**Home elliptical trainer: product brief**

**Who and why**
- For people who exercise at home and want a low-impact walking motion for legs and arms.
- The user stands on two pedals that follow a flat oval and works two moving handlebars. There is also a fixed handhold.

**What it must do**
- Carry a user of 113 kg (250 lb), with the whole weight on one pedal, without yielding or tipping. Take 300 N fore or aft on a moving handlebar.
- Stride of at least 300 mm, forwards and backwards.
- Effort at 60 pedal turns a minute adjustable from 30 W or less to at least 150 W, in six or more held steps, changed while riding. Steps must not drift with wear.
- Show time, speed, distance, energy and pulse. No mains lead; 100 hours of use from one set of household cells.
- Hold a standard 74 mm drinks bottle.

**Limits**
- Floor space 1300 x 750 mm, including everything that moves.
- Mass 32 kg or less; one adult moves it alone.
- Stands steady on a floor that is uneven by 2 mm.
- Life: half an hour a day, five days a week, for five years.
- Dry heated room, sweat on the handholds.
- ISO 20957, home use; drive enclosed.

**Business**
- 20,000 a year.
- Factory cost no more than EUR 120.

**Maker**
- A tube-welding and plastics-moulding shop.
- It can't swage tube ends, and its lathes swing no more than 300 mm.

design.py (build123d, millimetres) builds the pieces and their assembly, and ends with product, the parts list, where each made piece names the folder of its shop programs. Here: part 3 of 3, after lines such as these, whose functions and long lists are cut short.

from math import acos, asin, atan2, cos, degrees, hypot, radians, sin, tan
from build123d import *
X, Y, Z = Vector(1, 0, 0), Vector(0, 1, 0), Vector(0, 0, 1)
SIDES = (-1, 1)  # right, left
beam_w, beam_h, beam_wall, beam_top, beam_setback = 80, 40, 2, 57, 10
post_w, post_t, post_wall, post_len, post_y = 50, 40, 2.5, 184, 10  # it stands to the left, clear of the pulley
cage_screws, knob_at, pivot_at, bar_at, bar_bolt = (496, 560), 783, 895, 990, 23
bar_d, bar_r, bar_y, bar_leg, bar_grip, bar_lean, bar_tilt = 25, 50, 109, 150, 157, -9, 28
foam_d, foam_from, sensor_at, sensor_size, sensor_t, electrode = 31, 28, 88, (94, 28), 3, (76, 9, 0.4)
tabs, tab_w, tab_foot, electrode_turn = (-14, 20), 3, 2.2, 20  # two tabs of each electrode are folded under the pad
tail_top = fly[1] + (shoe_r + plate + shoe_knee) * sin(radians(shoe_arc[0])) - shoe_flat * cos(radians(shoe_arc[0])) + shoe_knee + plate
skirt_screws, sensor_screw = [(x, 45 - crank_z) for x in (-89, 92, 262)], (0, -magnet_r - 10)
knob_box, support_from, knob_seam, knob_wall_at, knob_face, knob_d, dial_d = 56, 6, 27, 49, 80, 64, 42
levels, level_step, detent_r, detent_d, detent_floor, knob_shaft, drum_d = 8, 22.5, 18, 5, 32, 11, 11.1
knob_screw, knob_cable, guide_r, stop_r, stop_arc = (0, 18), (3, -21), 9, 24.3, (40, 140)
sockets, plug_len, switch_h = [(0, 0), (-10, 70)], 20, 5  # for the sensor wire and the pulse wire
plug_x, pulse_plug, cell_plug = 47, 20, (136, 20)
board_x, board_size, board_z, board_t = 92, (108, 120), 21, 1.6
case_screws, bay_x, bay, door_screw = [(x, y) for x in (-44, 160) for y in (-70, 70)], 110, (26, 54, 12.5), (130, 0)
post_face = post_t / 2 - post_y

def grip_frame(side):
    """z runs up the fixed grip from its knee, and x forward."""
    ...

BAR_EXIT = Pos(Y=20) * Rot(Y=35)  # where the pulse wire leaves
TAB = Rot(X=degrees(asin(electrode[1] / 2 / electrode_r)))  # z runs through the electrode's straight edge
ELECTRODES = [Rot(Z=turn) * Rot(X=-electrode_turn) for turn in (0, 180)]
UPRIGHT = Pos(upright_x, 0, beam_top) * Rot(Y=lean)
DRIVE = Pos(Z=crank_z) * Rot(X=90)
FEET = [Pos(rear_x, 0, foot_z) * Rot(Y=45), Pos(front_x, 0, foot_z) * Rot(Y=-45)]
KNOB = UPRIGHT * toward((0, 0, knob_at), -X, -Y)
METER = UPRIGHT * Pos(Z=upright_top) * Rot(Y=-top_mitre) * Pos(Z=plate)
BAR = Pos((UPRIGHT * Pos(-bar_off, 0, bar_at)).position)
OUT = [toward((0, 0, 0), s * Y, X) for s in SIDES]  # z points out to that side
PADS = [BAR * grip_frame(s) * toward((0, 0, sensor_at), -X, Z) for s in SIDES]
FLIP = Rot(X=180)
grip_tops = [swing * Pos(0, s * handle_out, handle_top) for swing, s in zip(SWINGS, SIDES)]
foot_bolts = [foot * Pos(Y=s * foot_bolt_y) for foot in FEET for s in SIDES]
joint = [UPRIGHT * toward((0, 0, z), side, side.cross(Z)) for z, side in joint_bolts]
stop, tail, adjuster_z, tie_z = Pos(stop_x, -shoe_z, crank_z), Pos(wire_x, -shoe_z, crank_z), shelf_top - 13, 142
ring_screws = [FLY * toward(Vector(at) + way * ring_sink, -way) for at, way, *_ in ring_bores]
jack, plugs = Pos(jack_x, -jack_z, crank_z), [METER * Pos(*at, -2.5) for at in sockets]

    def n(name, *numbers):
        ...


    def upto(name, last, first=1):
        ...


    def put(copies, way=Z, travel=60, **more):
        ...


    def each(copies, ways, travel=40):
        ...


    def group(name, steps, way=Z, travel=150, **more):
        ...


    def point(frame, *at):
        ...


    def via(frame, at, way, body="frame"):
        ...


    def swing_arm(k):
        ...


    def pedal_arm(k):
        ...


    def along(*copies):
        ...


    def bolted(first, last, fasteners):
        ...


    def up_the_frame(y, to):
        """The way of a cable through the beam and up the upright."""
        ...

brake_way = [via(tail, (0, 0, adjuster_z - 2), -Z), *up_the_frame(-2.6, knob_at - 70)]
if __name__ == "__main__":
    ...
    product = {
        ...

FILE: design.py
        "cables": [  # those in the upright are drawn whole; they part at a hook and a plug in its joint
            {"d": 1.2, "finish": "steel", "through": [  # tension wire, with a nipple at each end; it winds round the drum
                via(tail, (0, 0, tail_top), -Z, "shoe"), *brake_way, via(KNOB, (*knob_cable, knob_seam), Z),
                via(KNOB, (knob_cable[0], knob_cable[1] + guide_r, knob_seam + guide_r), Y), via(KNOB, (drum_d / 2 + 0.6, 0, knob_seam + guide_r), Y, "knob")]},
            {"d": 4.5, "finish": "black rubber", "through": [*brake_way, via(KNOB, (*knob_cable, knob_seam - 2), Z)]},  # its sheath
            {"d": 3, "finish": "black rubber", "through": [  # two-core sensor lead, tied clear of the pulley
                via(DRIVE * Pos(*sensor_screw, post_face), (11.5, 10, 3), X), via(Pos(), (post_w / 2 + 1.7, -4, tie_z + 1.8), -Z),
                via(Pos(), (post_w, -2, beam_top + 55), X - Z), *up_the_frame(2.6, knob_at - 70),
                via(UPRIGHT, (8, 13, knob_at + knob_screw[1]), Z), via(UPRIGHT, (19, 0, pivot_at), Z),
                via(UPRIGHT, (17, 0, bar_at + bar_bolt), Z), via(plugs[0], (0, 0, -plug_len), Z)]},
            *[{"d": d, "finish": "black rubber", "through": [via(METER, (*at, 15), Z), via(METER, (plug_x, y, board_z), Z)]}  # from the sockets to the board
              for d, at, y in ((2, sockets[0], 0), (2, sockets[1], pulse_plug), (2, sockets[1], -pulse_plug))],
            *[{"d": 1.2, "finish": "black rubber", "through": [  # the pulse wire's four cores are fed into the bar, and then soldered to the tabs
                via(at, (e * x, e * 2.3, foam_d / 2 - 0.6), -Z), via(at, (e * x, e * 2.3, bar_d / 2 - 3), -Z),
                via(BAR * grip_frame(s), (e, 0, 20), -Z), via(BAR * Pos(Y=s * bar_y) * Rot(Y=bar_lean), (e, 0, bar_r), -Z),
                via(BAR, (e - 3, s * (bar_y - bar_r), 0), -s * Y), via(BAR * BAR_EXIT, (e, s, bar_d / 2), Z), via(UPRIGHT, (e - 15, 40, bar_at + 20 + s), X + Y),
                via(plugs[1], (e, s, -plug_len), Z)]} for at, s in zip(PADS, SIDES) for e, x in zip((1, -1), tabs)],
            *[{"d": 1.2, "finish": colour, "through": [via(METER, (bay_x + s, 20, bay[2] + 1.8), Z), via(METER, (cell_plug[0] + s, cell_plug[1], board_z), Z)]}
              for s, colour in zip(SIDES, ("black rubber", "red rubber"))]],
        "order": [
            put(n("Beam")), *each(n("Saddle", 1, 2), (-X, X)), put(n("Crank post")), put(n("Crank shell")), *each(n("Post web", 1, 2), (-X, X)),
            *group("stub", [put(n("Stub")), *[{"put": n("Weld nut", k), "path": [Plane(joint[k - 1]).z_dir * -2, Plane(UPRIGHT).z_dir * 70]} for k in (1, 3, 4, 2)]]),
            *group("cheek", [put(n("Cheek")), put(n("Weld nut", 7), Y), put(n("Jack plate"))]), put(n("Cheek", 2)),
            put(n("Gusset"), Z - X), put(n("Brake shelf"), -X), put(n("Grommet"), Z, 20), put(n("Grommet", 2), -Z),
            put(n("Reed sensor"), -Y), put(n("Sensor screw"), -Y), {"put": n("Cable tie"), "in_place": "tied"},
            {"group": "crank", "steps": [  # each bearing is pressed on by its inner ring
                put(n("Crank")), along("Drive plate-1"), along("Pulley-1"), put(n("Sensor magnet"), Y), put(upto("Pulley bolt", 4), -Y, 80),
                put(upto("Pulley washer", 4), Y, 140), put(upto("Pulley nut", 4), Y, 140), along("Crank bearing inner-1", "Crank bearing outer-1")]},
            {"put": ["@crank"], "along": "Crank shell-1"},  # left eye first, and turned round its bend
            along("Crank bearing inner-2", "Crank bearing outer-2"), {"put": n("Circlip"), "in_place": "opened"},
            put(n("Brake spring")),
            *group("shoe", [put(n("Brake shoe")), put(n("Shoe tube"), X - Z), *each(upto("Brake magnet", 3), [Z] * 3)]),
            put(n("Shoe pin"), -Y, 90), put(n("Shoe clip"), -X, 20), put(n("Stop bolt")), {"put": n("Stop nut"), "path": [Z * -14, X * 120]},
            {"group": "adjuster", "steps": [put(n("Cable adjuster")), *each(n("Adjuster nut", 1, 2), (Z, Z))]}, {"put": ["@adjuster"], "path": [X * -50, Y * 100]},
            *group("flywheel", [put(n("Flywheel")), put(n("Brake ring"), Y), *each(upto("Ring screw", 4), ring_screws),
                                put(n("Small bearing inner", 2) + n("Small bearing outer", 2), Y), put(n("Axle"), -Y, 90),
                                put(n("Small bearing inner") + n("Small bearing outer"), -Y), *each(n("Axle spacer", 1, 2), OUT)]),
            *group("idler", [put(n("Idler arm")), put(n("Idler pin"), Y), put(n("Small bearing inner", 3) + n("Small bearing outer", 3), Y),
                             put(n("Spacer") + n("Idler wheel"), Y), put(n("Small bearing inner", 4) + n("Small bearing outer", 4), Y),
                             put(n("Idler circlip"), Y)], -Y, 60),
            {"put": n("Belt"), "in_place": "wound"},  # it hangs on the flywheel before that goes in, and is rolled onto the pulley
            *each(n("Axle nut", 1, 2), OUT), put(n("Clamp bolt"), -Y), *group("jack", [put(n("Jack bolt")), put(n("Jack nut"), -Z)]),
            along("Left cover-1"), along("Right cover-1"), put(upto("Cover screw", 7), -Y, 80), put(upto("Cover screw", 10, 8), Y),
            {"put": n("Crank cap", 1, 2), "in_place": "threaded"},  # the soft rings go over the eyes and along the arms
            *each(n("Stabilizer") + n("Front stabilizer"), [foot * FLIP for foot in FEET]),
            *each(n("Levelling cap", 1, 2) + n("Wheel cap", 1, 2) + n("Wheel plug", 1, 2), OUT * 3, 70), put(n("Wheel screw", 1, 2), FEET[1] * FLIP),
            *each(upto("Foot bolt", 4), [at * FLIP for at in foot_bolts], 70), *bolted(1, 4, upto("Acorn nut", 4)),
            *group("upright", [put(n("Upright")), *each(n("Weld nut", 5, 6), [UPRIGHT] * 2, 120), put(n("Cross tube"), -Y, 130),
                               put(n("Meter plate"), METER), put(n("Rivet nut M5", 1, 2), KNOB), *each(n("Pivot bush", 9, 10), OUT)], UPRIGHT, 90),
            *bolted(5, 8, upto("Button screw", 4)), put(n("Knob support"), KNOB),

            *group("knob", [put(n("Knob housing")), put(n("Insert"), KNOB * FLIP), put(n("Detent spring", 1, 2), KNOB),
                            put(n("Detent ball", 1, 2), KNOB), put(n("Knob"), KNOB),  # balls, bores and notches are packed with silicone grease
                            *each(n("Cable drum") + n("Drum washer") + n("Small screw", 6), [KNOB * FLIP] * 3), put(n("Dial"), KNOB)], KNOB, 40),

            put(n("Knob screw"), KNOB * FLIP, 70), put(n("Pivot shaft"), -Y, 300), *each(n("Wave washer", 1, 2), OUT, 110), *swing_arm(1), *swing_arm(2),
            *[step for name in ("D washer", "Large washer") for step in each(n(name, 1, 2), OUT)], *each(n("Lock washer", 11, 12), OUT),
            *each(n("Shaft bolt", 1, 2), OUT), *each(n("Nut cap", 1, 2), OUT), *pedal_arm(1), *pedal_arm(2),
            *group("fixed handlebar", [
                put(n("Fixed handlebar")), put(n("Bar bracket"), KNOB * FLIP), put(n("Bar grommet"), BAR_EXIT, 5),
                *[{"put": n(side + " foam tube"), "along": "Fixed handlebar-1"} for side in ("Right", "Left")],
                put(n("Bar plug", 1, 2), grip_frame(1)),
                *[step for k, at in enumerate(PADS, 1) for step in group(f"pulse pad {k}", [
                    put(n("Pulse pad", k)), *each(n("Electrode", 2 * k - 1, 2 * k), [at * place * TAB for place in ELECTRODES])], at, 40)],
                put(n("Pad screw", 1, 2), PADS[0] * FLIP)], KNOB, 60),
            *bolted(9, 10, n("Button screw", 5, 6)),
            *group("meter", [
                put(n("Meter top")), put(n("Window"), METER), put(n("Keypad"), METER * FLIP),
                *group("board", [put(n("Board")), put(n("Display"), METER)], METER * FLIP), put(upto("Board screw", 5), METER * FLIP),
                *group("base", [put(n("Meter base")), put(n("Socket", 1, 2), METER), put(n("Socket nut", 1, 2), METER * FLIP)], METER * FLIP),
                put(upto("Small screw", 4) + upto("Insert", 5, 2) + n("Cell holder"), METER * FLIP),
                *each(n("Cell", 1, 2) + n("Battery door") + n("Small screw", 5) + n("Plug"), [METER * FLIP] * 5)], METER, 40),
            put(upto("Screw M5", 6, 3) + n("Plug", 2), METER * FLIP, 20), put(n("Bottle holder"), KNOB), put(n("Screw M5", 1, 2), KNOB, 20)],
        "show": [{"move": {"load": 5 * level_step}, "seconds": 1.2}, {"move": {"crank": 1080}, "seconds": 5, "steady": True}],
        "carries": [{"on": ["Right pedal-1"], "newtons": 1110}],
        "spec": {"size": [None, 653, 1600], "volts": 3, "loads": [
            {"on": "Right handlebar-1", "newtons": 300, "way": X, "at": point(grip_tops[0], 0, 0, -120)}, {"joint": "load", "newton_metres": 4}]}}
